Subject: Micro servo for model aircraft and robot kits

We supply control sets to a large manufacturer of foam model aircraft and small robot arms. We need a 9 g micro servo that turns its output shaft to the angle a pulse commands and holds it there. Volume is 2,000,000 a year. The manufacturer reopens our contract every year, so the servo must run through assembly without hand fitting, and its bought parts should be in common sizes.

It drops into a 23.3 x 12.5 mm panel cut-out and is held by two 2 mm screws, 28 mm apart. Please stay within 36 mm overall length, 19 mm below the mounting face and 15 mm above it. Mass is 9 g, without lead and plug. Our horns need a 4.8 mm, 20-tooth spline and a central 2 mm screw.

The supply is 4.8 to 6 V. At 4.8 V we need 0.177 N m at stall, 600 degrees/s unloaded, and a draw of no more than 3.4 W. In normal use it must move 0.4 kg on a 15 mm horn. Stall is rare, but a jammed surface must not burn the servo out. The shaft must also take 12 N sideways at its tip during stall, and a 30 N push when a horn is fitted.

Pulses of 0.5 to 2.4 ms, every 20 ms, command -90 to +90 degrees. If the electronics fail, the shaft must not run on round. The lead should reach at least 140 mm from the case and end in a three-way socket for 0.64 mm square pins at 2.54 mm pitch, supply in the middle.

The servo works in ordinary air, from a dry heated room to a humid summer field. It must keep dust out of the works; it need not be waterproof.

# The design

**What the cut-out leaves me**

The 12.5 mm width of the cut-out governs nearly everything. I make the body 22.5 x 12 at the mounting face. With half a degree of draft it grows to 22.67 x 12.17 at its widest, which still passes. With the walls thinned to about 0.85 beside the largest wheel, there is a room of 10.3, so no gear can be much over 10 across.

The useful load is 0.4 x 9.81 x 0.015 = 0.059 N m, a third of the stall torque. Stall therefore sizes the teeth, and I treat it as a rare load.

The motor has to fit beside an angle sensor. A common M10 motor is 10 across, 8 over its flats and 12 long, and gives 1.05 mN m at stall and 26,000 rpm at 4.8 V. It draws 0.7 A at stall, or 3.4 W. Four gear stages at 90 % each pass on 66 %. For the torque I need 0.177 / (0.00105 x 0.656) = 257 to 1. For 100 rpm at the output I can afford 260 to 1. That is a narrow window.

Laid flat, motor, pinion and a 9 mm potentiometer take 12 + 2 + 9 = 23 mm in a row. Even a body that filled the cut-out would have only 21.1 between 1.1 walls, and the first mesh would have to turn a corner. Standing up, the motor takes 8 over its flats, the partition 1.1 and the potentiometer 9: 18.1 in a room of 20.3. The depth below the mounting face is then deck 1.35, motor 12, board 0.8, lead space 1.3 and floor 1.05, which makes 16.5.

**262 to 1 on two axes**

Three stages would save a gear. If I keep a strong last mesh of 25:8, the other two must give about 9.2 each, so a 9-tooth pinion needs an 82-tooth wheel. Even in a body as wide as the cut-out, that wheel is at most 10.8 across and its module under 0.13. Its teeth are about 0.3 high, and errors of the axes and play in the bores could take nearly a third of that.

So I use four stages: 9:47, 9:39, 10:37 and 8:25, together 261.7 to 1, just over the 260 that the common motor's speed allows. The motor therefore keeps its common size but gets a faster winding and stronger magnets. The gears interleave on two axes 6 mm apart. The first and third idle on a fixed steel pin; the second idles under the output gear. The modules rise from 0.2 to 0.35 and the wheel faces from 0.7 to 3.6 as the torque grows.

At stall the last mesh carries 0.177 / 0.00455 = 39 N. I estimate tooth stresses of 61 MPa in the third gear's pinion and 86 in the output wheel. The third gear is therefore acetal and the output gear glass-filled nylon. The motor pinion and first two gears are plain nylon. Brass gears would be stronger, but this train has nearly 0.6 cm³ of material: about 4.9 g in brass, over half the mass allowed.

The pin is a 1.2 x 12 hardened needle, held at both ends. The last mesh pushes it with 43 N along the line of action, 6.4 from one seat and 2 from the other. That bends it to about 390 MPa, easy for bearing steel.

**One shaft does three jobs**

The potentiometer stands directly under the output. Driven through a gear of its own, it would read that mesh's play as an angle error. Its 1.4 mm brass shaft keys into the output gear by a flat, centres the gear's lower end, and is the axle for the second gear. The upper end runs in the tower as a 4.8 journal with 0.08 of play. Its 210 degree track covers the whole travel.

A push on the horn must not reach the potentiometer. It goes from output gear to second gear to a raised saddle on the deck. At 30 N the pressure is at most about 24 MPa between the gears and 4.5 MPa on the saddle. A lug on top of the output wheel meets stops in the cover at 95 degrees each way.

**Keeping small teeth in mesh**

Nylon grows about 0.5 % in room air, which is 0.025 on a 5 mm radius. I mould the teeth of the first two wheels 0.03 further in and condition the nylon gears before assembly. Running gear bores are drawn 0.03 over their shafts, with limits of -0.02 and +0.045. The axes lie within a zone of 0.105 measured from the gear pin. These limits must be held from the first mould trial; in a looser mould the meshes lose continuous contact.

**Three mouldings and a straight build**

At this volume the case pieces and gears are injection moulded. The case is ABS in three pieces: a middle with the gear deck, a top cover with tower and tabs, and a tray below. All three open along the shaft's direction. Lips locate the joints and help to hold back dust. The four gears after the motor pinion are gated in sunk dimples, so no scar stands on a thrust face.

The controller and its H-bridge sit on a two-layer FR4 board. The controller holds the motor to 4.8 V on a higher supply, trims its duty at low speed and cuts a stall back after 3 s. Motor tags and potentiometer pins solder straight into the board, so the only wires are the three cores of the lead. They run under the board and leave through a notch at the motor end, where a tongue on the middle case pinches them by 0.25.

The gear pin is pressed into the deck. The potentiometer snaps in from below and the motor, with its pinion, pushes up between crush ribs. First, second and third gear drop on from above and the output gear is pushed on, with the potentiometer centred; then come grease and top cover. The servo is turned over, the board with its lead drops on and is soldered where it lies, and the tray and four 1.2 x 20 screws close it. Taking out the screws opens the case, but the output gear's tight key and the soldered board make it a servo to replace, not repair.

**Against the brief**

- Volume without hand fitting: to be tested. The pieces go in along the shaft's direction, but the meshes depend on the mould limits, and the lead must be laid in its notch.
- Common bought sizes: met in part. The motor is a common size, but its knurled shaft, the long part-threaded screws and the potentiometer's shaft, ears and pegs must be specified. I ask the buyer whether parts made to drawing are acceptable here, the motor's winding and magnets included; a no would mean a new layout.
- Cut-out and screws: met by the body, 22.67 x 12.17 at the widest, with 2.1 holes 28 apart. The 1.1 lead is thicker than the gap at the end, so the servo must be tilted in lead end first; to be tested.
- Envelope: met, at 32.2 long, 16.5 below and 13.2 above.
- Mass: to be tested. Bought pieces without lead and plug weigh 4.4 g, and I estimate 2.9 g for the case, 0.8 for the gears and 0.4 for the board: about 8.5 g.
- Horn spline and screw: met in size; the fit of a horn is to be tested.
- Stall torque: to be tested. The common motor and the train would give 0.18 N m, but bridge and lead take 5 %, leaving 0.171 at a 4.8 V supply. Mine has an eighth fewer turns, of thicker wire, and magnets a tenth stronger, which makes 1.05 x 1.1 / 0.875 = 1.32 mN m. Bridge and lead then take 6 %, leaving 0.00132 x 0.656 x 261.7 x 0.94 = 0.21 N m at full duty. The draw does not allow all of that at stall: at 90 % duty it is already 4.1 x 0.9² = 3.3 W. So 0.21 x 0.9 = 0.19 N m is all the room I have for what the gears really lose, and the trim below must then be set higher.
- Speed: to be tested, for the gears' drag. The common motor would miss by under 1 %, at 26,000 / 261.7 = 99.4 rpm or 596 degrees/s. Mine turns at 26,000 / (1.1 x 0.875) = 27,000 rpm, which gives 103 rpm or 619 degrees/s.
- Power: to be tested. With the common motor, bridge and lead would bring the draw at stall down to 0.67 A, or 3.2 W. Fewer turns alone would give the missing torque at 3.2 x (0.177 / 0.171)² = 3.43 W, which is too much; hence the stronger magnets. At full duty my motor would still draw 4.1 W at stall, so the controller trims its duty to 84 % until the shaft turns at a quarter of its full speed. That holds the stall to 0.177 N m, which spares the teeth too, and the draw to 4.1 x 0.84² = 2.9 W. From a quarter of the speed on, full duty draws at most 4.1 x 0.75 = 3.1 W. The short peak when the motor reverses at full speed is to be tested. Reversed outright, the motor would draw nearly twice as much, so the controller first brakes it within the bridge.
- 0.4 kg at 15 mm: met in torque, at a third of the stall; heating and the teeth's fatigue to be tested.
- Jammed surface: current is cut back after 3 s; how far it must fall is to be worked out from the motor's heating, then tested.
- 12 N sideways during stall: to be tested. I estimate 270 to 300 MPa in the brass shaft, against a yield of 310. That is too close for an estimate, so the stress needs a full calculation first.
- 30 N push: to be tested. The contact pressure is about half of what damp nylon bears; the deck's bending is open.
- Pulse command, and supply up to 6 V: provided for in the controller; to be tested. Pulses of 3.3 V are provided for only on a supply up to 5.3 V, so I ask the buyer how high his are.
- Run-on: stops end the travel at 95 degrees; whether they and the teeth survive a hit at full speed is to be tested. A failed controller may no longer trim the motor either. On 6 V it then presses on the stops with up to 0.21 x 6 / 4.8 = 0.26 N m, nearly half more than the stall that sizes the teeth. That puts 61 x 0.26 / 0.177 = 90 MPa on the acetal, past its yield of about 65, so a current limit that works without the controller must be added.
- Lead and plug: met, about 155 mm outside the case.
- Humidity and dust: to be tested. In a damp field nylon grows further, against a backlash of only 0.02 to 0.025 in the first two meshes. Heat and damp also weaken teeth that stall already loads to just under yield. Both have to be worked out before release.

Some weak spots come with the size and mass. I ask the buyer whether the wear, play and coasting below are acceptable. Repeated hard stalls will wear out the last two meshes. I estimate 2 to 3 degrees of free play at the horn, and a similar sag under the rated load. In some 8 % of servos, one of the first three meshes may briefly lose continuous contact at the edge of the limits. That is some 160,000 a year, so these meshes must be redrawn or their limits narrowed. There is no brake, so without pulses the motor coasts.

**What comes next**

The model that follows has the stronger motor; its special parts await an answer.

1. Get samples of the stronger motor and measure torque, speed and draw in the whole servo. This holds up release.
2. Get the buyer's answers on parts made to drawing, the height of the pulses and the weak spots. They hold up release too, since a no to the first changes the case.
3. Add the current limit and mend the first three meshes, neither of which the model has yet. Work out the shaft's stress, the effects of heat and damp, and the motor's heating in a jam. All of this holds up release as well.

design.py (build123d, millimetres) builds the pieces and their assembly, and ends with product, the parts list, where each made piece names the folder of its shop programs. Its other words: bodies: what moves as one, the first standing still; joins: how the copies of a body hold; joints: a tree, each at 0 in the pose drawn; stops: copies that meet at the end of a range; couples: gears, screws, belts and cables; cables: drawn only; order: each copy with the way it comes from, and how far; show: about six seconds of the product at work; yearly: how many are made in a year; spec: the ratings, loads, sizes and flows of such a product; drives: what moves each axis; tools: tool points with their payload; tolerances: datums, sizes and fits that matter, by piece. Part 1 of 2:

FILE: design.py
"""9 g micro servo: a brushed motor turns the output through four spur stages; a potentiometer on the output closes the loop."""

import math

from build123d import *


# Case, outside
LENGTH, WIDTH, HEIGHT = 22.5, 12, 23
EDGE_R = 0.5
TAB_Z, TAB_T, TAB_SPAN, TAB_EDGE_R = 16.5, 2.5, 32.2, 0.45
TAB_HOLE_D, TAB_HOLE_PITCH = 2.1, 28  # 9 g servo mount: clear for two 2 mm screws, 28 apart
TOWER_D, TOWER_TOP, LOBE_D = 11.7, 26.8, 5
FOOT_R = 0.45  # blend at the foot of tower and lobe
COLLAR_D, COLLAR_H = 6.1, 0.2
DRAFT = 0.5  # the walls lean in from the lower seam
SEAM_Z, DECK_Z = 6.5, TAB_Z  # seams between the three mouldings

# Case, inside
WALL, TRAY_WALL, FLOOR, DECK_T, TOWER_ROOF = 1.1, 1.05, 1.05, 1.35, 1.05
INSIDE_R, ROOT_R = 0.3, 0.25  # inside corners, and where walls meet floor, deck and roof
FIT, SEAT_PLAY = 0.1, 0.05  # play a side at the lower lip; at the deck's lips, round the motor and under the snap barbs
PRESS, PUSH_FIT, SLIDE_FIT = 0.01, 0.01, 0.02  # across: tight at pinion and deck; free at the gear pin's top; free at the motor's nose and the potentiometer's shaft
CRUSH = 0.03  # by which ribs, pips and pegs are flattened when their part goes in
LEAD_IN, GEAR_LEAD_IN, FINE_LEAD_IN = 0.3, 0.15, 0.1
LIP_T, LIP_H, LIP_BREAK = 0.4, 0.45, 2.4  # stepped lip at the lower seam, broken at each screw
DECK_LIP_T, DECK_LIP_H, SIDE_LIP_X, SIDE_LIP_L = 0.9, 0.55, -6.3, 3.2  # lips that locate the top cover
TAB_POCKET_DEPTH = 1.3  # the tabs are cored from below
MARK_H, TAB_MARK_D, ROOF_MARK_D, ROOF_MARK_X, ROOF_MARK_Y = 0.05, 1.8, 2.5, -7.2, 2.2  # ejector marks in the tabs' pockets and under the roof
GEAR_ROOM_D, SECOND_ROOM_D, TOWER_ROOM_D, LOBE_ROOM_D = 10.1, 10.3, 10, 4  # the walls are thinned round the wheels
PARTITION_T, PARTITION_H = 1.1, 5  # wall between motor and potentiometer
MOTOR_RIB_R, MOTOR_RIB_L, MOTOR_RIB_PITCH = 0.3, 3, 4.4  # crush ribs on the motor's flats
BOARD_GAP, PIP_X, PIP_Y, PIP_D = 0.15, -8.5, 3.9, 0.6  # crush pips on two bosses clamp board and motor against the deck
PIN_BOSS_D, PIN_PAD_D = 2.8, 2.2
WELL_D, WELL_DEPTH = 9.7, 0.3  # the first wheel is sunk into the deck
SADDLE_D = 3.6  # bearing boss of the potentiometer's shaft, and thrust pad under the second gear
SOCKET_DEPTH, LOBE_ROOT_R = 1.3, 0.4  # the gear pin's seat in the lobe, and the blend under it

# Case screws
SCREW_X, SCREW_Y = 9.75, 4.5
SCREW_D, SCREW_L, SCREW_THREAD_L, SCREW_PITCH, SCREW_SHANK_D = 1.2, 20, 5, 0.4, 1
SCREW_HEAD_D, SCREW_HEAD_H = 2, 0.65
SCREW_HOLE_D, COUNTERBORE_D, COUNTERBORE_DEPTH = 1.35, 2.2, 0.8
PILOT_D, PILOT_DEPTH = 1, 5.1
TOP_POST_R, POST_R = 1.5, 1.75  # corner posts round the screws

# Gear train, from the motor to the output: module, pinion teeth, wheel teeth; 262 to 1
STAGES = [(0.2, 9, 47), (0.25, 9, 39), (0.25, 10, 37), (0.35, 8, 25)]
CENTRES = [5.5, 6, 6, 6]
PINION_SHIFTS = [0.6, 0.45, 0.75, 0.8]  # in modules; they share the tooth stress between pinion and wheel
PINION_ADDENDA, PINION_DEDENDA = [1.45, 1.38, 1.56, 1.43], [0.5, 0.52, 0.52, 0.6]  # working depths in modules; in room air the contact ratios stay over 1.1 with all play taken up
PRESSURE_ANGLE, TIP_CLEARANCE, BACKLASH = 20, 0.2, 0.1  # the last two in modules
SWELL_ALLOWANCES = [0.03, 0.03, 0, 0]  # the plain nylon wheels' teeth are moulded so much further in, and grow to their working depth in room air
WHEEL_FACES = [0.7, 0.9, 2.4, 3.6]
PAD_H, WHEEL_GAP, END_FLOAT, TOOTH_CHAMFER = 0.15, 0.2, 0.15, 0.3
BORE_PLAY = 0.03  # across; gear bores and the deck's bearing are moulded on ground core pins
PINION_L, PINION_CAP, PINION_Z = 2, 0.4, 16.15  # the motor pinion is closed at its top, where it is gated
PIN_D, PIN_L, PIN_Z = 1.2, 12, 13.9

# Dimples that sink the gates' scars, all outside the thrust faces
DIMPLE_D, DIMPLE_DEPTH, FLOOR_DIMPLE_D = 1.1, 0.15, 2
DIMPLES, DIMPLE_R, OUTPUT_DIMPLE_R = 3, 2.9, 3.4  # a ring under each compound gear; one under the output gear's rim, opposite its lug

# Output
OUTPUT_X, SHAFT_D, SHAFT_TOP = 5.3, 4.8, 29.7
JOURNAL_PLAY = 0.08  # across, with room for the nylon to swell
SPLINE_TEETH, SPLINE_ROOT_D, SPLINE_L, SPLINE_GROOVE = 20, 4.4, 2.6, 0.45  # 9 g servo horn spline, 4.8 mm x 20 teeth
HORN_HOLE_D, HORN_HOLE_DEPTH = 1.7, 4.7  # for the 2 mm horn screw, which grips over 4.2
THRUST_D, HUB_D, RECESS_D, RECESS_DEPTH = 5.6, 3.2, 5.6, 1.7
POCKET_DEPTH, POCKET_ROUND_L, KEY_RAMP = 3.3, 1.7, 0.3  # for the potentiometer's shaft, which stays short of ramp and floor
KEY_RIB_R, KEY_RIB_PITCH, KEY_CRUSH = 0.1, 0.6, 0.045  # two crush ribs take the play off the shaft's flat, in the widest pocket too
LUG_R, LUG_ANGLE, STOP_ANGLE = 4.7, 30, 25  # the lug stands on top of the wheel, where its stops are no undercuts
TRAVEL, OVERTRAVEL = 90, 5  # commanded each way, and on to the stops

# Limits of the moulded fits that keep the gears in mesh: under and over the size as drawn
RUN_BAND, SEAT_BAND, NOSE_BAND = [-0.02, 0.045], [-0.04, 0.025], [-0.03, 0.04]  # bores that run or slide; bores that grip; the motor's nose
TOWER_BAND, JOURNAL_BAND = [-0.03, 0.045], [-0.05, 0.025]  # the output's bearing
CENTRE_ZONE = 0.105  # across, for the place of each axis from the gear pin's

# Motor, M10 size
MOTOR_D, MOTOR_FLATS, MOTOR_L, CAN_T, CAP_T = 10, 8, 12, 0.4, 1
MOTOR_SHAFT_D, NOSE_D, NOSE_H, REAR_BOSS_D, REAR_BOSS_H = 1, 3, 0.8, 3, 0.7
KNURL_D, KNURL_RIDGES, KNURL_L = 1.08, 10, 1.1  # straight knurl under the pinion
MOTOR_PLAY, ROTOR_FLOAT, VENT_D, VENT_PITCH = 0.02, 0.1, 0.9, (2.2, 5.2)
CAP_KEY_W, CAP_KEY_H = 1.4, 0.9  # the end cap keys into two notches in the can
ARMATURE_D, ARMATURE_L, ARMATURE_Z, POLE_T, POLE_ANGLE = 6.4, 5, -7.5, 0.9, 95
MAGNET_L, MAGNET_ANGLE, AIR_GAP = 7, 100, 0.2
COIL_SIZE, COIL_R = (1.3, 2.1, 6.6), 1.7
COMMUTATOR_D, COMMUTATOR_L = 1.8, 1.8
TAG_Y, TAG_W, TAG_T, BRUSH_T, BRUSH_W = 3.4, 0.8, 0.2, 0.1, 0.7

# Potentiometer, 5 kilohms
POT_SIZE, POT_H, POT_CORNER, POT_WELL_D, POT_WELL_DEPTH = 9, 3.8, 3, 6.6, 2.4
POT_JOURNAL_D, POT_SHAFT_D, POT_FLAT = 2, 1.4, 1.1
POT_TRACK_ANGLE = 210
POT_HEAD_D, POT_HEAD_H, POT_PLAY, POT_ROTOR_GAP = 3, 0.4, 0.05, 0.2
EAR_W, EAR_T, EAR_SLIT, EAR_PLAY, BARB, BARB_H = 2.2, 0.5, 0.3, 0.15, 0.35, 0.5
PEG_D, PEG_H, PEG_X, PEG_Y = 1, 0.8, -3.6, 3.4  # two pegs, tight in the deck, keep the body from turning
POT_PIN_X, POT_PIN_PITCH, POT_PIN_W, POT_PIN_T, POT_PIN_Z, POT_PIN_GRIP = 0.2, 2, 0.6, 0.3, -3.1, 1

# Board
BOARD_X0, BOARD_X1, BOARD_W, BOARD_T, BOARD_CORNER = -10, 9, 9.7, 0.8, 1.8
BOARD_BOSS_HOLE_D, TAG_HOLE_D, POT_HOLE_D, TAIL = 3.2, 1, 0.9, 0.4
LEAD_PAD_X, LEAD_PAD_PITCH = 6, 2

# Lead and plug
CORE_D, LEAD_PINCH, NOTCH_W, NOTCH_DRAFT = 1.1, 0.25, 3.6, 3
LEAD_BEND_R, LEAD_TURN, LEAD_RUN, COIL_OF_LEAD_R, LEAD_TURNS, LEAD_TAIL = 5, 55, 27, 7, 2.5, 13  # 155 mm outside the case
PLUG_L, PLUG_W, PLUG_H, PLUG_KEY, PLUG_PITCH = 14, 7.9, 2.6, 0.6, 2.54  # JR servo plug for 0.64 square pins at 2.54 pitch
CONTACT_SIZE, CONTACT_L, CONTACT_BORE, PLUG_NOSE, PLUG_MOUTH = 1.6, 10, 0.64, 1, 1

# Places that follow from the sizes
SLOPE = math.tan(math.radians(DRAFT))
PIN_X = OUTPUT_X - CENTRES[3]
MOTOR_X = PIN_X - CENTRES[0]
UNDER_DECK = DECK_Z - DECK_T
BOARD_Z = UNDER_DECK - MOTOR_L - BOARD_T
CEILING, TOWER_CEILING = HEIGHT - WALL, TOWER_TOP - TOWER_ROOF
WELL_Z = DECK_Z - WELL_DEPTH
WHEEL_Z = [WELL_Z + PAD_H + k * WHEEL_GAP + sum(WHEEL_FACES[:k]) for k in range(4)]
SOCKET_Z = WHEEL_Z[3] + WHEEL_FACES[3] + WHEEL_GAP
BOSS_TOP = BOARD_Z - BOARD_GAP
FLAT_X = POT_FLAT - POT_SHAFT_D / 2
LEAD_Z = FLOOR + CORE_D / 2
SCREWS = [(sx * SCREW_X, sy * SCREW_Y) for sx in (1, -1) for sy in (1, -1)]
TAB_HOLES = [(side * TAB_HOLE_PITCH / 2, 0) for side in (1, -1)]
TAGS = [(MOTOR_X, side * TAG_Y) for side in (1, -1)]
POT_PINS = [(POT_PIN_X, k * POT_PIN_PITCH) for k in (1, 0, -1)]
LEAD_PADS = [(LEAD_PAD_X, k * LEAD_PAD_PITCH) for k in (1, 0, -1)]
PEGS = [(PEG_X, side * PEG_Y) for side in (1, -1)]
DECK_HOLES = [(MOTOR_X, 0, NOSE_D + SLIDE_FIT), (OUTPUT_X, 0, POT_SHAFT_D + BORE_PLAY), *((OUTPUT_X + x, y, PEG_D - CRUSH) for x, y in PEGS)]
GEAR_GATES = [(DIMPLE_R * math.cos(math.tau * k / DIMPLES), DIMPLE_R * math.sin(math.tau * k / DIMPLES)) for k in range(DIMPLES)]
OUTPUT_GATES = [(-OUTPUT_DIMPLE_R, 0)]
WINDOW_SIZE = (EAR_W + EAR_PLAY, EAR_T + BARB + FIT)
WINDOWS = [(OUTPUT_X, side * (POT_SIZE / 2 - EAR_T - SEAT_PLAY + WINDOW_SIZE[1] / 2)) for side in (1, -1)]

UP = (Align.CENTER, Align.CENTER, Align.MIN)
DOWN = (Align.CENTER, Align.CENTER, Align.MAX)


def above(z):
    """A plane at height z that looks up."""
    return Plane.XY.offset(z)


def below(z):
    """A plane at height z that looks down."""
    return Plane(origin=(0, 0, z), x_dir=(1, 0, 0), z_dir=(0, 0, -1))


def case_size(z, inset=0):
    """Length and width of the case at height z; it is widest at the lower seam."""
    grow = 2 * (SLOPE * (TAB_Z - SEAM_Z - abs(z - SEAM_Z)) - inset)
    return LENGTH + grow, WIDTH + grow


def block(plane, size, height, corner_r, end_r=0):
    """A drafted block that stands on the plane, rounded at its corners and round its far end."""
    with BuildPart() as drafted:
        with BuildSketch():
            Rectangle(*size)
        extrude(amount=height)
        draft(drafted.faces().filter_by(Axis.Z, reverse=True), Plane.XY, DRAFT)
        fillet(drafted.edges().group_by(Axis.Z)[1], corner_r)
        if end_r:
            fillet(drafted.edges().group_by(Axis.Z)[-1], end_r)
    return plane * drafted.part


def room(mouth, end, wall, post_r, posts, post_h):
    """The room inside the walls, from its mouth to its end, less a post in the corner at each of these screws."""
    inward, outward = (above, below) if end > mouth else (below, above)
    reach = post_r + post_h * SLOPE
    with BuildPart() as space:
        add(block(inward(mouth), case_size(mouth, wall), abs(end - mouth), INSIDE_R, ROOT_R))
        with Locations([(x + math.copysign(reach, x), y + math.copysign(reach, y)) for x, y in posts]):
            add(block(outward(end), (4 * reach, 4 * reach), post_h, post_r), mode=Mode.SUBTRACT)
    return space.part


def bore(d, depth, lead_in, draft=0, far_lead_in=0):
    """The room of a hole from z = 0 upward, with a chamfer at its mouth, and at its far end if far_lead_in is given."""
    far_r = d / 2 - depth * math.tan(math.radians(draft))
    far = [(far_r, depth - far_lead_in), (far_r + far_lead_in, depth)] if far_lead_in else [(far_r, depth)]
    with BuildPart() as hole:
        with BuildSketch(Plane.XZ):
            Polygon((0, 0), (d / 2 + lead_in, 0), (d / 2, lead_in), *far, (0, depth), align=None)
        revolve(axis=Axis.Z)
    return hole.part


def crush_rib(r, length):
    """A round rib that hangs down from z = 0 and runs out in a lead-in over its last third."""
    with BuildPart() as rib:
        with BuildSketch(Plane.XZ):
            Polygon((0, 0), (0, -length), (r / 10, -length), (r, -2 * length / 3), (r, 0), align=None)
        revolve(axis=Axis.Z)
    return rib.part


def dimple(d):
    """The room of a gate's dimple in a face at z = 0 that looks down."""
    with BuildPart() as dish:
        Cone(d / 2, d / 2 - DIMPLE_DEPTH, DIMPLE_DEPTH, align=UP)
    return dish.part


def polar(r, degrees):
    return r * math.cos(math.radians(degrees)), r * math.sin(math.radians(degrees))


def sector(plane, inner_r, outer_r, start, end):
    """A piece of a ring between two angles."""
    with BuildSketch(plane) as plan:
        with BuildLine():
            for r in (inner_r, outer_r):
                ThreePointArc(polar(r, start), polar(r, (start + end) / 2), polar(r, end))
            for angle in (start, end):
                Line(polar(inner_r, angle), polar(outer_r, angle))
        make_face()
    return plan.sketch


def involute(angle):
    return math.tan(angle) - angle


def base_radius(module, count):
    return module * count / 2 * math.cos(math.radians(PRESSURE_ANGLE))


def teeth(plane, module, count, shift, radii, first):
    """An involute spur gear with a tooth at the angle first. The flanks work from foot to tip, and one full fillet joins each pair of feet."""
    root_r, foot_r, tip_r = radii
    pressure, base_r = math.radians(PRESSURE_ANGLE), base_radius(module, count)
    thickness = module * (math.pi / 2 + 2 * shift * math.tan(pressure) - BACKLASH / 2)

    def half_angle(r):
        return math.degrees(thickness / (module * count) + involute(pressure) - involute(math.acos(base_r / r)))

    step, edges = 360 / count, []
    half_gap = step / 2 - half_angle(foot_r)
    lean = half_gap + math.degrees(math.acos(base_r / foot_r))
    handle = 4 / 3 * (polar(foot_r, half_gap)[0] - root_r) / math.cos(math.radians(lean))
    flank = [foot_r + (tip_r - foot_r) * share for share in (0, 0.03, 0.12, 0.3, 0.6, 1)]
    for middle in (first + k * step for k in range(count)):
        for side in (-1, 1):
            edges.append(Edge.make_spline([Vector(polar(r, middle + side * half_angle(r))) for r in flank]))
        edges.append(Edge.make_three_point_arc(*(polar(tip_r, middle + side * half_angle(tip_r)) for side in (-1, 0, 1))))
        gap = middle + step / 2
        feet = [Vector(polar(foot_r, gap + side * half_gap)) for side in (-1, 1)]
        inward = [Vector(polar(-handle, gap + side * lean)) for side in (-1, 1)]
        edges.append(Edge.make_bezier(feet[0], feet[0] + inward[0], feet[1] + inward[1], feet[1]))
    return plane * Face(Wire(edges))


def working_angle(stage):
    module, pinion, wheel = STAGES[stage]
    return math.acos(base_radius(module, pinion + wheel) / CENTRES[stage])


def mesh_radii(stage):
    """Root, foot and tip radius of a stage's pinion, and of its wheel. A flank's foot is where the mate's tip first meets it."""
    module, pinion, wheel = STAGES[stage]
    centres = CENTRES[stage]
    bases = [base_radius(module, count) for count in (pinion, wheel)]
    tips = [module * (pinion / 2 + PINION_ADDENDA[stage]), centres - module * (pinion / 2 - PINION_DEDENDA[stage])]
    rolls = [centres * math.sin(working_angle(stage)) - math.sqrt(tip ** 2 - base ** 2) for tip, base in zip(tips, bases)]
    return [(centres - tips[mate] - TIP_CLEARANCE * module, math.hypot(bases[own], max(rolls[mate], 0)), tips[own]) for own, mate in ((0, 1), (1, 0))]


def pinion_plan(plane, stage, toward):
    """The pinion of a stage, with a tooth toward its wheel."""
    module, count, _ = STAGES[stage]
    return teeth(plane, module, count, PINION_SHIFTS[stage], mesh_radii(stage)[0], toward)


def wheel_plan(plane, stage, toward):
    """The wheel of a stage, shifted to suit its centres and its swelling, with a gap toward its pinion."""
    module, pinion, count = STAGES[stage]
    pressure = math.radians(PRESSURE_ANGLE)
    shift = (involute(working_angle(stage)) - involute(pressure)) * (pinion + count) / (2 * math.tan(pressure)) - PINION_SHIFTS[stage]
    allowance = SWELL_ALLOWANCES[stage]
    return teeth(plane, module, count, shift - allowance / module, [r - allowance for r in mesh_radii(stage)[1]], toward + 180 / count)


def lead_notch(z, play=0):
    """The section of the lead's notch in the end wall, from height z to the top of the lip, on a plane just inside that wall."""
    top = SEAM_Z + LIP_H + FIT
    half = [NOTCH_W / 2 - play + (h - FLOOR) * math.tan(math.radians(NOTCH_DRAFT)) for h in (z, top)]
    with BuildSketch(Plane.YZ.offset(-LENGTH / 2 + 2 * WALL)) as plan:
        Polygon((-half[0], z), (half[0], z), (half[1], top), (-half[1], top), align=None)
    return plan.sketch


def make_top_cover():
    with BuildPart() as cover:
        # Gear box
        with BuildSketch(above(DECK_Z)):
            Rectangle(LENGTH, WIDTH)
        extrude(amount=HEIGHT - DECK_Z)
        draft(cover.faces().filter_by(Axis.Z, reverse=True), above(DECK_Z), DRAFT)
        fillet(cover.edges().filter_by(lambda e: e.center().Z > DECK_Z + EDGE_R), EDGE_R)
        # Tower over the output gear, lobe over the gear pin
        with BuildPart() as tower:
            rise = TOWER_TOP - CEILING
            for x, d, seam in ((OUTPUT_X, TOWER_D, 180), (PIN_X, LOBE_D, 0)):
                with Locations((x, 0, CEILING)):
                    Cone(d / 2, d / 2 - rise * SLOPE, rise, rotation=(0, 0, seam), align=UP)
            fillet(tower.edges().filter_by(lambda e: CEILING + EDGE_R < e.center().Z < TOWER_TOP - EDGE_R), EDGE_R)
            fillet(tower.edges().group_by(Axis.Z)[-1], EDGE_R)
        fillet(cover.edges(Select.NEW), FOOT_R)
        # Collar round the shaft
        with BuildSketch(Plane.XZ.shift_origin((OUTPUT_X, 0, TOWER_TOP))):
            with BuildLine():
                crest = (COLLAR_D / 2 - math.sqrt(COLLAR_H * (2 * EDGE_R - COLLAR_H)), COLLAR_H)
                Polyline(crest, (0, COLLAR_H), (0, 0), (COLLAR_D / 2, 0))
                RadiusArc((COLLAR_D / 2, 0), crest, EDGE_R)
            make_face()
        revolve(axis=Axis((OUTPUT_X, 0, 0), (0, 0, 1)))
        # Mounting tabs, cored from below on each side of their holes
        with BuildPart() as tabs:
            with BuildSketch(above(TAB_Z)):
                Rectangle(TAB_SPAN, WIDTH)
            extrude(amount=TAB_T)
            draft(tabs.faces().filter_by(Axis.Z, reverse=True), above(TAB_Z), DRAFT)
            fillet(tabs.edges(), TAB_EDGE_R)
        with Locations([(x, y, TAB_Z) for x, y in TAB_HOLES]):
            add(bore(TAB_HOLE_D, TAB_T, FINE_LEAD_IN), mode=Mode.SUBTRACT)
        pocket = ((TAB_SPAN - LENGTH) / 2 - WALL, (WIDTH - TAB_HOLE_D) / 2 - 2 * WALL)
        pockets = GridLocations(LENGTH + pocket[0], WIDTH - 2 * WALL - pocket[1], 2, 2).local_locations
        with BuildSketch(above(TAB_Z)):
            with Locations(pockets):
                RectangleRounded(*pocket, EDGE_R)
        extrude(amount=TAB_POCKET_DEPTH, taper=2 * DRAFT, mode=Mode.SUBTRACT)
        # Room for the gears
        add(room(DECK_Z, CEILING, WALL, TOP_POST_R, SCREWS, CEILING - DECK_Z), mode=Mode.SUBTRACT)
        for x, d, top in ((PIN_X, GEAR_ROOM_D, CEILING), (OUTPUT_X, SECOND_ROOM_D, WHEEL_Z[2] + END_FLOAT), (OUTPUT_X, TOWER_ROOM_D, TOWER_CEILING)):
            with Locations((x, 0, DECK_Z)):
                Cone(d / 2, d / 2 - (top - DECK_Z) * SLOPE, top - DECK_Z, align=UP, mode=Mode.SUBTRACT)
        with BuildPart(mode=Mode.SUBTRACT) as lobe_room:
            with Locations((PIN_X, 0, CEILING)):
                Cone(LOBE_ROOM_D / 2, LOBE_ROOM_D / 2 - (SOCKET_Z - CEILING) * SLOPE, SOCKET_Z - CEILING, align=UP)
            fillet(lobe_room.edges().group_by(Axis.Z)[-1], LOBE_ROOT_R)
        # Ejector marks
        with Locations([Pos(0, 0, TAB_Z + TAB_POCKET_DEPTH) * place for place in pockets]):
            Cylinder(TAB_MARK_D / 2, MARK_H, align=DOWN)
        with Locations([(ROOF_MARK_X, side * ROOF_MARK_Y, CEILING) for side in (1, -1)]):
            Cylinder(ROOF_MARK_D / 2, MARK_H, align=DOWN)
        # Seat of the gear pin
        with BuildSketch(below(TOWER_CEILING)):
            with Locations((PIN_X, 0)):
                Circle(LOBE_ROOM_D / 2 + FINE_LEAD_IN)
        extrude(amount=TOWER_CEILING - SOCKET_Z)
        with Locations((PIN_X, 0, SOCKET_Z)):
            add(bore(PIN_D + PUSH_FIT, SOCKET_DEPTH, 1.5 * FINE_LEAD_IN), mode=Mode.SUBTRACT)
        # End stops for the lug
        first = TRAVEL + OVERTRAVEL + LUG_ANGLE / 2
        under_tower = below(TOWER_CEILING).shift_origin((OUTPUT_X, 0, TOWER_CEILING))
        for start in (first, -first - STOP_ANGLE):
            extrude(sector(under_tower, THRUST_D / 2 + FIT, (TOWER_D - WALL) / 2, start, start + STOP_ANGLE), amount=TOWER_CEILING - SOCKET_Z, dir=(0, 0, -1))
        # Output bearing and the screws' pilot holes
        with Locations((OUTPUT_X, 0, TOWER_CEILING)):
            add(bore(SHAFT_D + JOURNAL_PLAY, TOWER_ROOF + COLLAR_H, FINE_LEAD_IN), mode=Mode.SUBTRACT)
        with Locations([(x, y, DECK_Z) for x, y in SCREWS]):
            add(bore(PILOT_D, PILOT_DEPTH, 2 * FINE_LEAD_IN, DRAFT), mode=Mode.SUBTRACT)
    return cover.part


def make_middle_case():
    with BuildPart() as case:
        # Shell with the gear deck on top, and screw posts beside the potentiometer
        add(block(above(SEAM_Z), case_size(SEAM_Z), DECK_Z - SEAM_Z, EDGE_R))
        add(room(SEAM_Z, UNDER_DECK, WALL, POST_R, SCREWS[:2], UNDER_DECK - SEAM_Z), mode=Mode.SUBTRACT)
        # Pocket for the motor
        pocket = SEAT_PLAY + (UNDER_DECK - SEAM_Z) * SLOPE
        extrude(can_plan(above(SEAM_Z).shift_origin((MOTOR_X, 0, SEAM_Z)), -pocket), amount=UNDER_DECK - SEAM_Z, taper=DRAFT, mode=Mode.SUBTRACT)
        # Step for the bottom cover's lip
        with BuildSketch(above(SEAM_Z)):
            RectangleRounded(*case_size(SEAM_Z, TRAY_WALL - LIP_T - FIT), INSIDE_R)
        extrude(amount=LIP_H + FIT, mode=Mode.SUBTRACT)
        # Tongue that closes the notch and pinches the lead
        with BuildPart():
            extrude(lead_notch(FLOOR + CORE_D - LEAD_PINCH, FIT), amount=-3 * WALL)
            outer = [(-case_size(z)[0] / 2, z) for z in (0, SEAM_Z, DECK_Z)]
            inner = [(MOTOR_X - MOTOR_FLATS / 2 - pocket + (z - SEAM_Z) * SLOPE, z) for z in (DECK_Z, 0)]
            with BuildSketch(Plane.XZ):
                Polygon(*outer, *inner, align=None)
            extrude(amount=WIDTH / 2, both=True, mode=Mode.INTERSECT)
        # Partition against the motor's flat, and ribs that grip both flats
        with Locations((MOTOR_X + MOTOR_FLATS / 2 + FIT + PARTITION_T / 2, 0)):
            add(block(below(UNDER_DECK), (PARTITION_T, WIDTH - WALL), PARTITION_H, FINE_LEAD_IN))
        with Locations((MOTOR_X, 0, UNDER_DECK)):
            with GridLocations(MOTOR_FLATS + 2 * (MOTOR_RIB_R - CRUSH), MOTOR_RIB_PITCH, 2, 2):
                add(crush_rib(MOTOR_RIB_R, MOTOR_RIB_L))
        # Lips inside the top cover
        length, width = case_size(DECK_Z, WALL + SEAT_PLAY + DECK_LIP_T / 2)
        with BuildSketch(above(DECK_Z)):
            with GridLocations(length, 0, 2, 1):
                RectangleRounded(DECK_LIP_T, 2 * (SCREW_Y - TOP_POST_R - FIT), INSIDE_R)
            with Locations((SIDE_LIP_X, width / 2), (SIDE_LIP_X, -width / 2)):
                RectangleRounded(SIDE_LIP_L, DECK_LIP_T, INSIDE_R)
        extrude(amount=DECK_LIP_H)
        chamfer(case.edges().group_by(Axis.Z)[-1], FINE_LEAD_IN)
        # Saddle: a push on the output ends here, not in the potentiometer. The first wheel's well cuts it back
        with Locations((OUTPUT_X, 0, DECK_Z)):
            Cylinder(SADDLE_D / 2, WHEEL_Z[1] - DECK_Z, align=UP)
        with Locations((PIN_X, 0, WELL_Z)):
            Cylinder(WELL_D / 2, WHEEL_Z[1] - WELL_Z, align=UP, mode=Mode.SUBTRACT)
        # The gear pin's pad, boss and seat
        with Locations((PIN_X, 0, WELL_Z)):
            Cylinder(PIN_PAD_D / 2, PAD_H, align=UP)
        with Locations((PIN_X, 0, UNDER_DECK)):
            Cylinder(PIN_BOSS_D / 2, UNDER_DECK - PIN_Z + WALL, align=DOWN)
        with Locations(Location((PIN_X, 0, WHEEL_Z[0]), (180, 0, 0))):
            add(bore(PIN_D - PRESS, WHEEL_Z[0] - PIN_Z, 2 * FINE_LEAD_IN), mode=Mode.SUBTRACT)
        # Motor nose; the potentiometer's shaft, pegs and ears; screw ways
        for x, y, d in DECK_HOLES:
            with Locations((x, y, UNDER_DECK)):
                add(bore(d, WHEEL_Z[1] - UNDER_DECK, 2 * FINE_LEAD_IN), mode=Mode.SUBTRACT)
        with Locations([(x, y, DECK_Z) for x, y in WINDOWS]):
            Box(*WINDOW_SIZE, DECK_T + ROOT_R, align=DOWN, mode=Mode.SUBTRACT)
        with Locations([(x, y, SEAM_Z) for x, y in SCREWS]):
            Cone(SCREW_HOLE_D / 2 + (DECK_Z - SEAM_Z) * SLOPE, SCREW_HOLE_D / 2, DECK_Z - SEAM_Z, align=UP, mode=Mode.SUBTRACT)
    return case.part


def make_bottom_cover():
    with BuildPart() as cover:
        # Tray with a lip
        with BuildSketch(below(SEAM_Z)):
            Rectangle(*case_size(SEAM_Z))
        extrude(amount=SEAM_Z)
        draft(cover.faces().filter_by(Axis.Z, reverse=True), below(SEAM_Z), DRAFT)
        fillet(cover.edges().filter_by(lambda e: e.center().Z < SEAM_Z - EDGE_R), EDGE_R)
        with BuildSketch(above(SEAM_Z)):
            RectangleRounded(*case_size(SEAM_Z, TRAY_WALL - LIP_T), INSIDE_R)
        extrude(amount=LIP_H)
        chamfer(cover.edges().group_by(Axis.Z)[-1], FINE_LEAD_IN)
        # Four corner bosses stand just under the board
        add(room(SEAM_Z + LIP_H, FLOOR, TRAY_WALL, POST_R, SCREWS, BOSS_TOP - FLOOR), mode=Mode.SUBTRACT)
        # Room round the motor's foot
        foot = can_plan(above(BOSS_TOP).shift_origin((MOTOR_X, 0, BOSS_TOP)), -FIT)
        extrude(foot, amount=SEAM_Z + LIP_H - BOSS_TOP, taper=-DRAFT, mode=Mode.SUBTRACT)
        # Pips that press the board, and the motor on it, up to the deck
        with Locations([(PIP_X, side * PIP_Y, BOSS_TOP) for side in (1, -1)]):
            Cone(PIP_D / 2, PIP_D / 4, BOARD_GAP + CRUSH, align=UP)
        # Sunk screw heads; the screw ways run on up the walls and through the lip
        with Locations(SCREWS):
            Cylinder(COUNTERBORE_D / 2, COUNTERBORE_DEPTH, align=UP, mode=Mode.SUBTRACT)
        with Locations([(x, y, COUNTERBORE_DEPTH) for x, y in SCREWS]):
            rise = SEAM_Z - COUNTERBORE_DEPTH
            Cone(SCREW_HOLE_D / 2, SCREW_HOLE_D / 2 + rise * SLOPE, rise, align=UP, mode=Mode.SUBTRACT)
        with Locations([(x, y, SEAM_Z) for x, y in SCREWS]):
            Box(LIP_BREAK, LIP_BREAK, LIP_H, align=UP, mode=Mode.SUBTRACT)
        # The gate's dimple and the lead's notch
        add(dimple(FLOOR_DIMPLE_D), mode=Mode.SUBTRACT)
        extrude(lead_notch(FLOOR), amount=-3 * WALL, mode=Mode.SUBTRACT)
    return cover.part


def make_motor_pinion():
    with BuildPart() as pinion:
        extrude(pinion_plan(Plane.XY, 0, 0), amount=PINION_L, dir=(0, 0, 1))
        add(bore(MOTOR_SHAFT_D - PRESS, PINION_L - PINION_CAP, FINE_LEAD_IN / 2), mode=Mode.SUBTRACT)
    return pinion.part


def compound_gear(stage, wheel_toward, pinion_toward, top, shaft_d):
    """The wheel of one stage with the pinion of the next on top of it, free on its shaft."""
    height, tip_r = top - WHEEL_Z[stage], mesh_radii(stage + 1)[0][2]
    with BuildPart() as gear:
        extrude(wheel_plan(Plane.XY, stage, wheel_toward), amount=WHEEL_FACES[stage], dir=(0, 0, 1))
        extrude(pinion_plan(above(WHEEL_FACES[stage]), stage + 1, pinion_toward), amount=height - WHEEL_FACES[stage], dir=(0, 0, 1))
        # The pinion's teeth are chamfered where the next wheel slides into mesh
        with BuildSketch(Plane.XZ):
            Polygon((tip_r - TOOTH_CHAMFER, height), (tip_r + FIT, height - TOOTH_CHAMFER - FIT), (tip_r + FIT, height), align=None)
        revolve(axis=Axis.Z, mode=Mode.SUBTRACT)
        add(bore(shaft_d + BORE_PLAY, height, GEAR_LEAD_IN), mode=Mode.SUBTRACT)
        with Locations(GEAR_GATES):
            add(dimple(DIMPLE_D), mode=Mode.SUBTRACT)
    return gear.part


def make_first_gear():
    return compound_gear(0, 180, 0, WHEEL_Z[2], PIN_D)


def make_second_gear():
    return compound_gear(1, 180, 180, WHEEL_Z[3], POT_SHAFT_D)


def make_third_gear():
    return compound_gear(2, 0, 0, SOCKET_Z - END_FLOAT, PIN_D)


def keyed_plan(plane, d, flat):
    """A round section with a flat, which stands this far from the axis."""
    with BuildSketch(plane) as plan:
        Circle(d / 2)
        with Locations((flat, 0)):
            Rectangle(d, 2 * d, align=(Align.MIN, Align.CENTER), mode=Mode.SUBTRACT)
    return plan.sketch


def make_output_gear():
    face, thrust, tip = WHEEL_FACES[3], TOWER_CEILING - END_FLOAT - WHEEL_Z[3], SHAFT_TOP - WHEEL_Z[3]
    with BuildPart() as gear:
        # Wheel, cored from below round its hub
        extrude(wheel_plan(Plane.XY, 3, 180), amount=face, dir=(0, 0, 1))
        Cone(RECESS_D / 2, RECESS_D / 2 - FINE_LEAD_IN, RECESS_DEPTH, align=UP, mode=Mode.SUBTRACT)
        Cone(HUB_D / 2 - FINE_LEAD_IN, HUB_D / 2, RECESS_DEPTH, align=UP)
        fillet(gear.edges().filter_by_position(Axis.Z, RECESS_DEPTH - FIT, RECESS_DEPTH + FIT).filter_by(GeomType.CIRCLE), EDGE_R)
        # Thrust collar and shaft
        with Locations((0, 0, face)):
            Cylinder(THRUST_D / 2, thrust - face, align=UP)
            Cylinder(SHAFT_D / 2, tip - face, align=UP)
        fillet(gear.edges().filter_by(GeomType.CIRCLE).filter_by_position(Axis.Z, face - FIT, face + FIT).sort_by(SortBy.LENGTH)[-1], ROOT_R)
        fillet(gear.edges().group_by(Axis.Z)[-1], EDGE_R)
        # Stop lug, on two filled tooth gaps that never reach the pinion
        extrude(sector(Plane.XY, RECESS_D / 2 + EDGE_R, LUG_R, -LUG_ANGLE / 2, LUG_ANGLE / 2), amount=face, dir=(0, 0, 1))
        extrude(sector(above(face), SHAFT_D / 2, LUG_R, -LUG_ANGLE / 2, LUG_ANGLE / 2), amount=thrust - face, dir=(0, 0, 1))
        # Horn spline and the horn screw's hole
        with BuildSketch(above(tip - SPLINE_L)):
            with PolarLocations(0, SPLINE_TEETH, start_angle=180 / SPLINE_TEETH):
                root, crest = SPLINE_ROOT_D / 2, SHAFT_D / 2
                Polygon((root, -SPLINE_GROOVE / 6), (crest, -SPLINE_GROOVE / 2), (crest, SPLINE_GROOVE / 2), (root, SPLINE_GROOVE / 6), align=None)
        extrude(amount=SPLINE_L, mode=Mode.SUBTRACT)
        with Locations(Location((0, 0, tip), (180, 0, 0))):
            add(bore(HORN_HOLE_D, HORN_HOLE_DEPTH, FINE_LEAD_IN, DRAFT), mode=Mode.SUBTRACT)
        # Pocket that slides over the potentiometer's shaft; a ramp turns the shaft's flat onto the key
        add(bore(POT_SHAFT_D + SLIDE_FIT, POCKET_DEPTH, GEAR_LEAD_IN), mode=Mode.SUBTRACT)
        wall, key = (POT_SHAFT_D + SLIDE_FIT) / 2 + FINE_LEAD_IN, FLAT_X + SLIDE_FIT
        with BuildSketch(Plane.XZ):
            Polygon((wall, POCKET_ROUND_L - FINE_LEAD_IN), (wall, POCKET_DEPTH), (key, POCKET_DEPTH), (key, POCKET_ROUND_L + KEY_RAMP), align=None)
        extrude(amount=wall, both=True)
        with Locations([(FLAT_X - KEY_CRUSH + KEY_RIB_R, side * KEY_RIB_PITCH / 2, POCKET_DEPTH) for side in (1, -1)]):
            add(crush_rib(KEY_RIB_R, POCKET_DEPTH - POCKET_ROUND_L - KEY_RAMP))
        with Locations(OUTPUT_GATES):
            add(dimple(DIMPLE_D), mode=Mode.SUBTRACT)
    return gear.part


def board_outline():
    """The board's corners; those at the motor end are cut off to pass the screws."""
    side = [(BOARD_X0, BOARD_W / 2 - BOARD_CORNER), (BOARD_X0 + BOARD_CORNER, BOARD_W / 2), (BOARD_X1, BOARD_W / 2)]
    return [(x, -y) for x, y in side] + side[::-1]


def make_board():
    with BuildPart() as board:
        with BuildSketch():
            Polygon(*board_outline(), align=None)
            for places, d in (([(MOTOR_X, 0)], BOARD_BOSS_HOLE_D), (TAGS, TAG_HOLE_D), (POT_PINS, POT_HOLE_D)):
                with Locations(places):
                    Circle(d / 2, mode=Mode.SUBTRACT)
        extrude(amount=BOARD_T)
    return board.part


def make_gear_pin():
    with BuildPart() as pin:
        Cylinder(PIN_D / 2, PIN_L, align=UP)
        chamfer(pin.edges().filter_by(GeomType.CIRCLE), PIN_D / 10)
    return pin.part


def make_case_screw():
    with BuildPart() as screw:
        Cylinder(SCREW_HEAD_D / 2, SCREW_HEAD_H, align=UP)
        fillet(screw.edges().group_by(Axis.Z)[-1], SCREW_HEAD_H / 2)
        Cylinder(SCREW_SHANK_D / 2, SCREW_L, align=DOWN)
        with Locations((0, 0, -SCREW_L)):
            Cylinder(SCREW_D / 2, SCREW_THREAD_L, align=UP)
        chamfer(screw.edges().group_by(Axis.Z)[0], SCREW_D / 4)
        # Cross recess
        for plane in (Plane.XZ, Plane.YZ):
            with BuildSketch(plane):
                Polygon((-SCREW_D / 2, SCREW_HEAD_H), (-SCREW_D / 6, SCREW_HEAD_H / 5), (SCREW_D / 6, SCREW_HEAD_H / 5), (SCREW_D / 2, SCREW_HEAD_H), align=None)
            extrude(amount=SCREW_D / 8, both=True, mode=Mode.SUBTRACT)
    return screw.part


def can_plan(plane, inset=0):
    """The motor's round section with its two flats."""
    with BuildSketch(plane) as plan:
        Circle(MOTOR_D / 2 - inset)
        Rectangle(MOTOR_FLATS - 2 * inset, 2 * MOTOR_D, mode=Mode.INTERSECT)
    return plan.sketch


def cap_keys_plan():
    """Where the end cap's two keys stand in the wall of the can."""
    with BuildSketch(above(CAP_T - MOTOR_L)) as plan:
        Circle(MOTOR_D / 2)
        Circle(MOTOR_D / 2 - CAN_T, mode=Mode.SUBTRACT)
        Rectangle(CAP_KEY_W, 2 * MOTOR_D, mode=Mode.INTERSECT)
    return plan.sketch


def make_motor_can():
    with BuildPart() as can:
        extrude(can_plan(Plane.XY), amount=CAP_T - MOTOR_L)
        fillet(can.edges().group_by(Axis.Z)[-1], CAN_T)
        extrude(can_plan(above(-CAN_T), CAN_T), amount=-MOTOR_L, mode=Mode.SUBTRACT)
        Cylinder(NOSE_D / 2, CAN_T, align=DOWN, mode=Mode.SUBTRACT)
        with GridLocations(*VENT_PITCH, 2, 2):
            Cylinder(VENT_D / 2, CAN_T, align=DOWN, mode=Mode.SUBTRACT)
        extrude(cap_keys_plan(), amount=CAP_KEY_H, mode=Mode.SUBTRACT)
    return can.part


def make_motor_bearing():
    with BuildPart() as bearing:
        Cylinder(NOSE_D / 2, 2 * NOSE_H)
        chamfer(bearing.edges().group_by(Axis.Z)[-1], FINE_LEAD_IN)
        Hole((MOTOR_SHAFT_D + MOTOR_PLAY) / 2)
    return bearing.part


def make_motor_magnet():
    with BuildPart() as magnet:
        plane = above(ARMATURE_Z + (ARMATURE_L - MAGNET_L) / 2)
        extrude(sector(plane, ARMATURE_D / 2 + AIR_GAP, MOTOR_D / 2 - CAN_T, 90 - MAGNET_ANGLE / 2, 90 + MAGNET_ANGLE / 2), amount=MAGNET_L, dir=(0, 0, 1))
    return magnet.part


def make_motor_end_cap():
    with BuildPart() as cap:
        extrude(can_plan(above(-MOTOR_L)), amount=CAP_T)
        extrude(cap_keys_plan(), amount=CAP_KEY_H)
        with Locations((0, 0, -MOTOR_L)):
            Cylinder(REAR_BOSS_D / 2, REAR_BOSS_H, align=DOWN)
            Cylinder((MOTOR_SHAFT_D + MOTOR_PLAY) / 2, CAP_T, align=UP, mode=Mode.SUBTRACT)
            with GridLocations(0, 2 * TAG_Y, 1, 2):
                Box(TAG_W, TAG_T, CAP_T, align=UP, mode=Mode.SUBTRACT)
        chamfer(cap.edges().group_by(Axis.Z)[0], LEAD_IN)
    return cap.part


def make_motor_tag():
    """A solder tag with its brush, which lies against the commutator."""
    foot, top, touch = -MOTOR_L - BOARD_T - TAIL, CAP_T - MOTOR_L + (COMMUTATOR_L + BRUSH_W) / 2, COMMUTATOR_D / 2
    with BuildPart() as tag:
        with Locations((0, TAG_Y, foot)):
            Box(TAG_W, TAG_T, top - foot, align=UP)
        with BuildSketch(above(top)):
            with Locations((0, TAG_Y)):
                Rectangle(touch + BRUSH_T, BRUSH_T, align=(Align.MIN, Align.CENTER))
            with Locations((touch, TAG_Y)):
                Rectangle(BRUSH_T, TAG_Y + touch, align=(Align.MIN, Align.MAX))
        extrude(amount=-BRUSH_W)
    return tag.part


def make_motor_rotor():
    """Knurled shaft, three-pole armature and commutator."""
    end = PINION_Z + PINION_L - PINION_CAP - UNDER_DECK
    with BuildPart() as rotor:
        with Locations((0, 0, -MOTOR_L)):
            Cylinder(MOTOR_SHAFT_D / 2, MOTOR_L + end, align=UP)
        chamfer(rotor.edges().filter_by(GeomType.CIRCLE), FINE_LEAD_IN)
        with BuildSketch(above(end - LEAD_IN - KNURL_L)):
            radii = (KNURL_D / 2, MOTOR_SHAFT_D - KNURL_D / 2)
            Polygon(*[polar(radii[k % 2], k * 180 / KNURL_RIDGES) for k in range(2 * KNURL_RIDGES)], align=None)
        extrude(amount=KNURL_L)
        with Locations((0, 0, CAP_T - MOTOR_L + ROTOR_FLOAT)):
            Cylinder(COMMUTATOR_D / 2, COMMUTATOR_L, align=UP)
        with Locations((0, 0, -NOSE_H - ROTOR_FLOAT)):
            Cylinder(COMMUTATOR_D / 2, NOSE_H, align=DOWN)
        with BuildSketch(above(ARMATURE_Z)):
            Circle(COMMUTATOR_D / 2)
            with PolarLocations(0, 3):
                Rectangle((ARMATURE_D - POLE_T / 2) / 2, POLE_T, align=(Align.MIN, Align.CENTER))
        extrude(amount=ARMATURE_L)
        for pole in (0, 120, 240):
            extrude(sector(above(ARMATURE_Z), (ARMATURE_D - POLE_T) / 2, ARMATURE_D / 2, pole - POLE_ANGLE / 2, pole + POLE_ANGLE / 2), amount=ARMATURE_L, dir=(0, 0, 1))
    return rotor.part


def make_motor_winding():
    with BuildPart() as winding:
        with Locations((COIL_R, 0, ARMATURE_Z + ARMATURE_L / 2)):
            Box(*COIL_SIZE)
            fillet(winding.edges().filter_by(Axis.X), POLE_T)
            Box(COIL_SIZE[0], POLE_T, ARMATURE_L, mode=Mode.SUBTRACT)
    return winding.part


def make_potentiometer_body():
    half, root, catch = POT_SIZE / 2, POT_SIZE / 2 - EAR_T, DECK_T + SEAT_PLAY
    with BuildPart() as body:
        Box(POT_SIZE, POT_SIZE, POT_H, align=DOWN)
        chamfer(body.edges().filter_by(Axis.Z).group_by(Axis.X)[-1], POT_CORNER)
        with Locations(PEGS):
            Cylinder(PEG_D / 2, PEG_H, align=UP)
        chamfer(body.edges().group_by(Axis.Z)[-1], FINE_LEAD_IN)
        Cylinder(POT_WELL_D / 2, POT_WELL_DEPTH, align=DOWN, mode=Mode.SUBTRACT)
        Hole((POT_JOURNAL_D + POT_PLAY) / 2)
        # Two snap ears, slit free of the body
        with GridLocations(0, 2 * (root - EAR_SLIT) + POT_SIZE, 1, 2):
            Box(EAR_W + 2 * EAR_SLIT, POT_SIZE, POT_WELL_DEPTH, align=DOWN, mode=Mode.SUBTRACT)
        with BuildSketch(Plane.YZ):
            Polygon((root, -POT_WELL_DEPTH), (half, -POT_WELL_DEPTH), (half, catch + BARB_H), (root, catch + BARB_H), (root - BARB, catch), (root, catch), align=None)
            mirror(about=Plane.YZ)
        extrude(amount=EAR_W / 2, both=True)
        # The pins are moulded in
        with Locations([(-half + POT_PIN_GRIP / 2, y, POT_PIN_Z) for _, y in POT_PINS]):
            Box(POT_PIN_GRIP, POT_PIN_W, POT_PIN_T, mode=Mode.SUBTRACT)
    return body.part


def make_potentiometer_pin():
    x, foot = POT_PIN_X - OUTPUT_X, BOARD_Z - TAIL - UNDER_DECK
    with BuildPart() as pin:
        with Locations((x, 0, foot)):
            Box(POT_PIN_T, POT_PIN_W, POT_PIN_Z + POT_PIN_T / 2 - foot, align=UP)
        with Locations((x, 0, POT_PIN_Z)):
            Box(-POT_SIZE / 2 + POT_PIN_GRIP - x, POT_PIN_W, POT_PIN_T, align=(Align.MIN, Align.CENTER, Align.CENTER))
        fillet(pin.edges().filter_by(Axis.Y).group_by(Axis.Z)[-1].sort_by(Axis.X)[0], POT_PIN_T)
        chamfer(pin.edges().filter_by(Axis.X).group_by(Axis.Z)[0], 2 * FINE_LEAD_IN)
    return pin.part


def make_potentiometer_rotor():
    with BuildPart() as rotor:
        with Locations((0, 0, -POT_WELL_DEPTH)):
            Cylinder(POT_WELL_D / 2 - POT_ROTOR_GAP, POT_WELL_DEPTH - POT_ROTOR_GAP, align=UP)
        Hole(POT_JOURNAL_D / 2)
    return rotor.part


def make_potentiometer_shaft():
    """The second gear idles on it, and its flat keys into the output gear."""
    foot, shoulder = -POT_H - POT_PLAY, -POT_ROTOR_GAP
    key = WHEEL_Z[3] + POCKET_ROUND_L - END_FLOAT - UNDER_DECK
    with BuildPart() as shaft:
        with Locations((0, 0, foot)):
            Cylinder(POT_HEAD_D / 2, POT_HEAD_H, align=DOWN)
            Cylinder(POT_JOURNAL_D / 2, shoulder - foot, align=UP)
            Cylinder(POT_SHAFT_D / 2, key - foot, align=UP)
        extrude(keyed_plan(above(key), POT_SHAFT_D, FLAT_X), amount=POCKET_DEPTH - POCKET_ROUND_L)
        chamfer(shaft.edges().group_by(Axis.Z)[-1], FINE_LEAD_IN)
    return shaft.part


def make_plug_housing():
    """Along x from the lead's end; two chamfered edges are its key."""
    along = (Align.MIN, Align.CENTER, Align.CENTER)
    with BuildPart() as plug:
        Box(PLUG_L, PLUG_W, PLUG_H, align=along)
        chamfer(plug.edges().filter_by(Axis.X).group_by(Axis.Z)[-1], PLUG_KEY)
        with GridLocations(0, PLUG_PITCH, 1, 3):
            Box(PLUG_L - PLUG_NOSE, CONTACT_SIZE, CONTACT_SIZE, align=along, mode=Mode.SUBTRACT)
            Box(PLUG_L, PLUG_MOUTH, PLUG_MOUTH, align=along, mode=Mode.SUBTRACT)
        # Latch windows
        with Locations([(PLUG_L / 2, k * PLUG_PITCH, 0) for k in (1, 0, -1)]):
            Box(CONTACT_L / 3, PLUG_MOUTH, PLUG_H, align=UP, mode=Mode.SUBTRACT)
    return plug.part


def make_plug_contact():
    with BuildPart() as contact:
        with BuildSketch(Plane.YZ.offset(PLUG_L - PLUG_NOSE)):
            Rectangle(CONTACT_SIZE, CONTACT_SIZE)
            Rectangle(CONTACT_BORE, CONTACT_BORE, mode=Mode.SUBTRACT)
        extrude(amount=-CONTACT_L)
    return contact.part


def lead_way():
    """The middle core from the notch to the plug, coiled behind the case: x, y, z and heading in degrees."""
    way = [(-LENGTH / 2 - WALL, 0, LEAD_Z, 180)]

    def run(length, z):
        x, y, _, heading = way[-1]
        dx, dy = polar(length, heading)
        way.append((x + dx, y + dy, z, heading))

    def bend(r, angle, z):
        x, y, _, heading = way[-1]
        dx, dy = polar(2 * r * math.sin(math.radians(angle / 2)), heading - angle / 2)
        way.append((x + dx, y + dy, z, heading - angle))

    bend(LEAD_BEND_R, LEAD_TURN, LEAD_Z)
    run(LEAD_RUN / 2, CORE_D / 2)
    run(LEAD_RUN / 2, CORE_D / 2)
    for _ in range(round(4 * LEAD_TURNS)):
        bend(COIL_OF_LEAD_R, 90, way[-1][2] + (CORE_D + FIT) / 4)
    run(LEAD_TAIL / 3, way[-1][2])
    run(2 * LEAD_TAIL / 3, PLUG_H / 2)
    return way


LEAD_WAY = lead_way()
PLUG_PLACE = Location(LEAD_WAY[-1][:3], (0, 0, LEAD_WAY[-1][3]))

def core(side):
    """One core of the lead: from its pad, past the potentiometer's pins, along the floor, through the notch, to its contact."""
    out = [-1, 0, 0]
    points = [["case", [LEAD_PAD_X, side * LEAD_PAD_PITCH, BOARD_Z - CORE_D / 2], out], ["case", [POT_PIN_X, (side + 0.5) * POT_PIN_PITCH, LEAD_Z], out], ["case", [MOTOR_X, side * CORE_D, LEAD_Z], out]]
    for x, y, z, heading in LEAD_WAY:
        dx, dy = polar(side * (PLUG_PITCH if (x, y, z, heading) == LEAD_WAY[-1] else CORE_D), heading - 90)
        points.append(["case", [x + dx, y + dy, z], [*polar(1, heading), 0]])
    _, (x, y, z), ahead = points[-1]
    depth = PLUG_L - PLUG_NOSE - CONTACT_L
    return points + [["case", [x + depth * ahead[0], y + depth * ahead[1], z], ahead]]


if __name__ == "__main__":
    motor, pot = Location((MOTOR_X, 0, UNDER_DECK)), Location((OUTPUT_X, 0, UNDER_DECK))
    screw, magnet, tag, winding = make_case_screw(), make_motor_magnet(), make_motor_tag(), make_motor_winding()
    pot_pin, contact = make_potentiometer_pin(), make_plug_contact()
    assembly = Compound(children=[
        Location() * make_middle_case(),  # Middle case-1
        Location() * make_top_cover(),  # Top cover-1
        Location() * make_bottom_cover(),  # Bottom cover-1
        *[Location((x, y, COUNTERBORE_DEPTH), (180, 0, 0)) * screw for x, y in SCREWS],  # Case screw
        Location((PIN_X, 0, PIN_Z)) * make_gear_pin(),  # Gear pin-1
        Location((MOTOR_X, 0, PINION_Z)) * make_motor_pinion(),  # Motor pinion-1
        Location((PIN_X, 0, WHEEL_Z[0])) * make_first_gear(),  # First gear-1
        Location((OUTPUT_X, 0, WHEEL_Z[1])) * make_second_gear(),  # Second gear-1
        Location((PIN_X, 0, WHEEL_Z[2])) * make_third_gear(),  # Third gear-1
        Location((OUTPUT_X, 0, WHEEL_Z[3])) * make_output_gear(),  # Output gear-1
        Location((0, 0, BOARD_Z)) * make_board(),  # Board-1
        motor * make_motor_can(),  # Motor can-1
        motor * make_motor_bearing(),  # Motor bearing-1
        motor * make_motor_end_cap(),  # Motor end cap-1
        *[motor * Rot(0, 0, turn) * magnet for turn in (0, 180)],  # Motor magnet
        *[motor * Rot(0, 0, turn) * tag for turn in (0, 180)],  # Motor tag
        motor * make_motor_rotor(),  # Motor rotor-1
        *[motor * Rot(0, 0, turn) * winding for turn in (0, 120, 240)],  # Motor winding
        pot * make_potentiometer_body(),  # Potentiometer body-1
        *[pot * Pos(0, y, 0) * pot_pin for _, y in POT_PINS],  # Potentiometer pin
        pot * make_potentiometer_rotor(),  # Potentiometer rotor-1
        pot * make_potentiometer_shaft(),  # Potentiometer shaft-1
        PLUG_PLACE * make_plug_housing(),  # Plug housing-1
        *[PLUG_PLACE * Pos(0, k * PLUG_PITCH, 0) * contact for k in (1, 0, -1)],  # Plug contact
    ])


def copies(name, count):
    return [f"{name}-{k + 1}" for k in range(count)]


BLUE, NATURAL = "#1c6df4 plastic", "white plastic"
MOTOR = "brushed DC motor M10, 10 x 8 x 12, knurled 1 mm shaft, 4.8 V, 27000 rpm, 1.32 mN m and 0.91 A at stall, wound to drawing, magnets 10 % stronger than standard"
POTENTIOMETER = f"servo potentiometer 9 mm, 5k linear, {POT_TRACK_ANGLE} degrees, shaft {POT_SHAFT_D} with flat"
PLUG = "servo lead, 3 cores 28 AWG, 175 mm, with JR plug (3-way socket, 2.54 mm pitch, 3 A)"
ROTOR_PARTS = ["Motor rotor-1", *copies("Motor winding", 3)]
MOTOR_PARTS = ["Motor can-1", "Motor bearing-1", "Motor end cap-1", *copies("Motor magnet", 2), *copies("Motor tag", 2), *ROTOR_PARTS]
WIPER_PARTS = ["Potentiometer shaft-1", "Potentiometer rotor-1"]
POT_PARTS = ["Potentiometer body-1", *copies("Potentiometer pin", 3), *WIPER_PARTS]
PLUG_PARTS = ["Plug housing-1", *copies("Plug contact", 3)]
RATIOS = [-wheel / pinion for _, pinion, wheel in STAGES]
STOP, STALL_TORQUE = TRAVEL + OVERTRAVEL, 0.177
FROM_ABOVE, FROM_BELOW = [0, 0, 1], [0, 0, -1]
JOINT_FACE = [0, (WIDTH - WALL) / 2, DECK_Z]
IN_DECK, IN_LOBE, IN_TOWER = UNDER_DECK + DECK_T / 2, SOCKET_Z + SOCKET_DEPTH / 2, TOWER_CEILING + TOWER_ROOF / 2

product = {
    "name": "9 g micro servo",
    "yearly": 2000000,
    "pieces": {
        "Top cover": {"folder": "top_cover", "material": "ABS", "finish": BLUE},
        "Middle case": {"folder": "middle_case", "material": "ABS", "finish": BLUE},
        "Bottom cover": {"folder": "bottom_cover", "material": "ABS", "finish": BLUE},
        "Motor pinion": {"folder": "motor_pinion", "material": "PA6", "finish": NATURAL},
        "First gear": {"folder": "first_gear", "material": "PA6", "finish": NATURAL},
        "Second gear": {"folder": "second_gear", "material": "PA6", "finish": NATURAL},
        "Third gear": {"folder": "third_gear", "material": "acetal (POM)", "finish": NATURAL},
        "Output gear": {"folder": "output_gear", "material": "PA6-GF30", "finish": BLUE},
        "Board": {"folder": "board", "material": "FR4", "finish": "green plastic"},
        "Gear pin": {"bought": "needle pin 1.2 x 12, hardened and ground", "material": "bearing steel 100Cr6", "finish": "steel", "grams": 0.11},
        "Case screw": {"bought": "thread-forming micro screw 1.2 x 20, cross-recessed pan head", "material": "steel", "finish": "nickel", "grams": 0.15,
                       "threads": [{"male": True, "d": SCREW_D, "pitch": -SCREW_PITCH, "from": [0, 0, SCREW_THREAD_L - SCREW_L], "to": [0, 0, -SCREW_L]}]},
        "Motor can": {"bought": MOTOR, "material": "steel", "finish": "nickel", "grams": 1.2},
        "Motor bearing": {"bought": MOTOR, "material": "sintered bronze", "finish": "brass", "grams": 0.07},
        "Motor end cap": {"bought": MOTOR, "material": "PA6", "finish": "black plastic", "grams": 0.1},
        "Motor magnet": {"bought": MOTOR, "material": "ferrite", "finish": "dark grey paint", "grams": 0.3},
        "Motor tag": {"bought": MOTOR, "material": "phosphor bronze", "finish": "tin", "grams": 0.01},
        "Motor rotor": {"bought": MOTOR, "material": "steel", "finish": "steel", "grams": 0.7},
        "Motor winding": {"bought": MOTOR, "material": "copper", "finish": "copper", "grams": 0.1},
        "Potentiometer body": {"bought": POTENTIOMETER, "material": "PA6", "finish": "#7fd65c plastic", "grams": 0.27},
        "Potentiometer pin": {"bought": POTENTIOMETER, "material": "brass C260", "finish": "tin", "grams": 0.02},
        "Potentiometer rotor": {"bought": POTENTIOMETER, "material": "acetal (POM)", "finish": "black plastic", "grams": 0.1},
        "Potentiometer shaft": {"bought": POTENTIOMETER, "material": "brass C360", "finish": "brass", "grams": 0.27},
        "Plug housing": {"bought": PLUG, "material": "PA6", "finish": "black plastic", "grams": 0.2},
        "Plug contact": {"bought": PLUG, "material": "brass C260", "finish": "brass", "grams": 0.07},
    },
    "bodies": {
        "case": ["Middle case-1", "Top cover-1", "Bottom cover-1"],
        "output": ["Output gear-1", *WIPER_PARTS],
        "third gear": ["Third gear-1"],
        "second gear": ["Second gear-1"],
        "first gear": ["First gear-1"],
        "rotor": [*ROTOR_PARTS, "Motor pinion-1"],
    },
    # The output gear slides onto the potentiometer's shaft and is keyed by its flat; the second gear and the tower hold its height
    "joins": [
        ["Gear pin-1", "Middle case-1", "press"],  # and shut in between its two blind seats
        ["Motor pinion-1", "Motor rotor-1", "press"],  # on the knurl
        ["Potentiometer body-1", "Middle case-1", "snap"],  # and clocked by its pegs
        ["Motor can-1", "Middle case-1", "press"],  # on four crush ribs
        *[[lead, "Board-1", "solder"] for lead in copies("Motor tag", 2) + copies("Potentiometer pin", 3)],
    ],
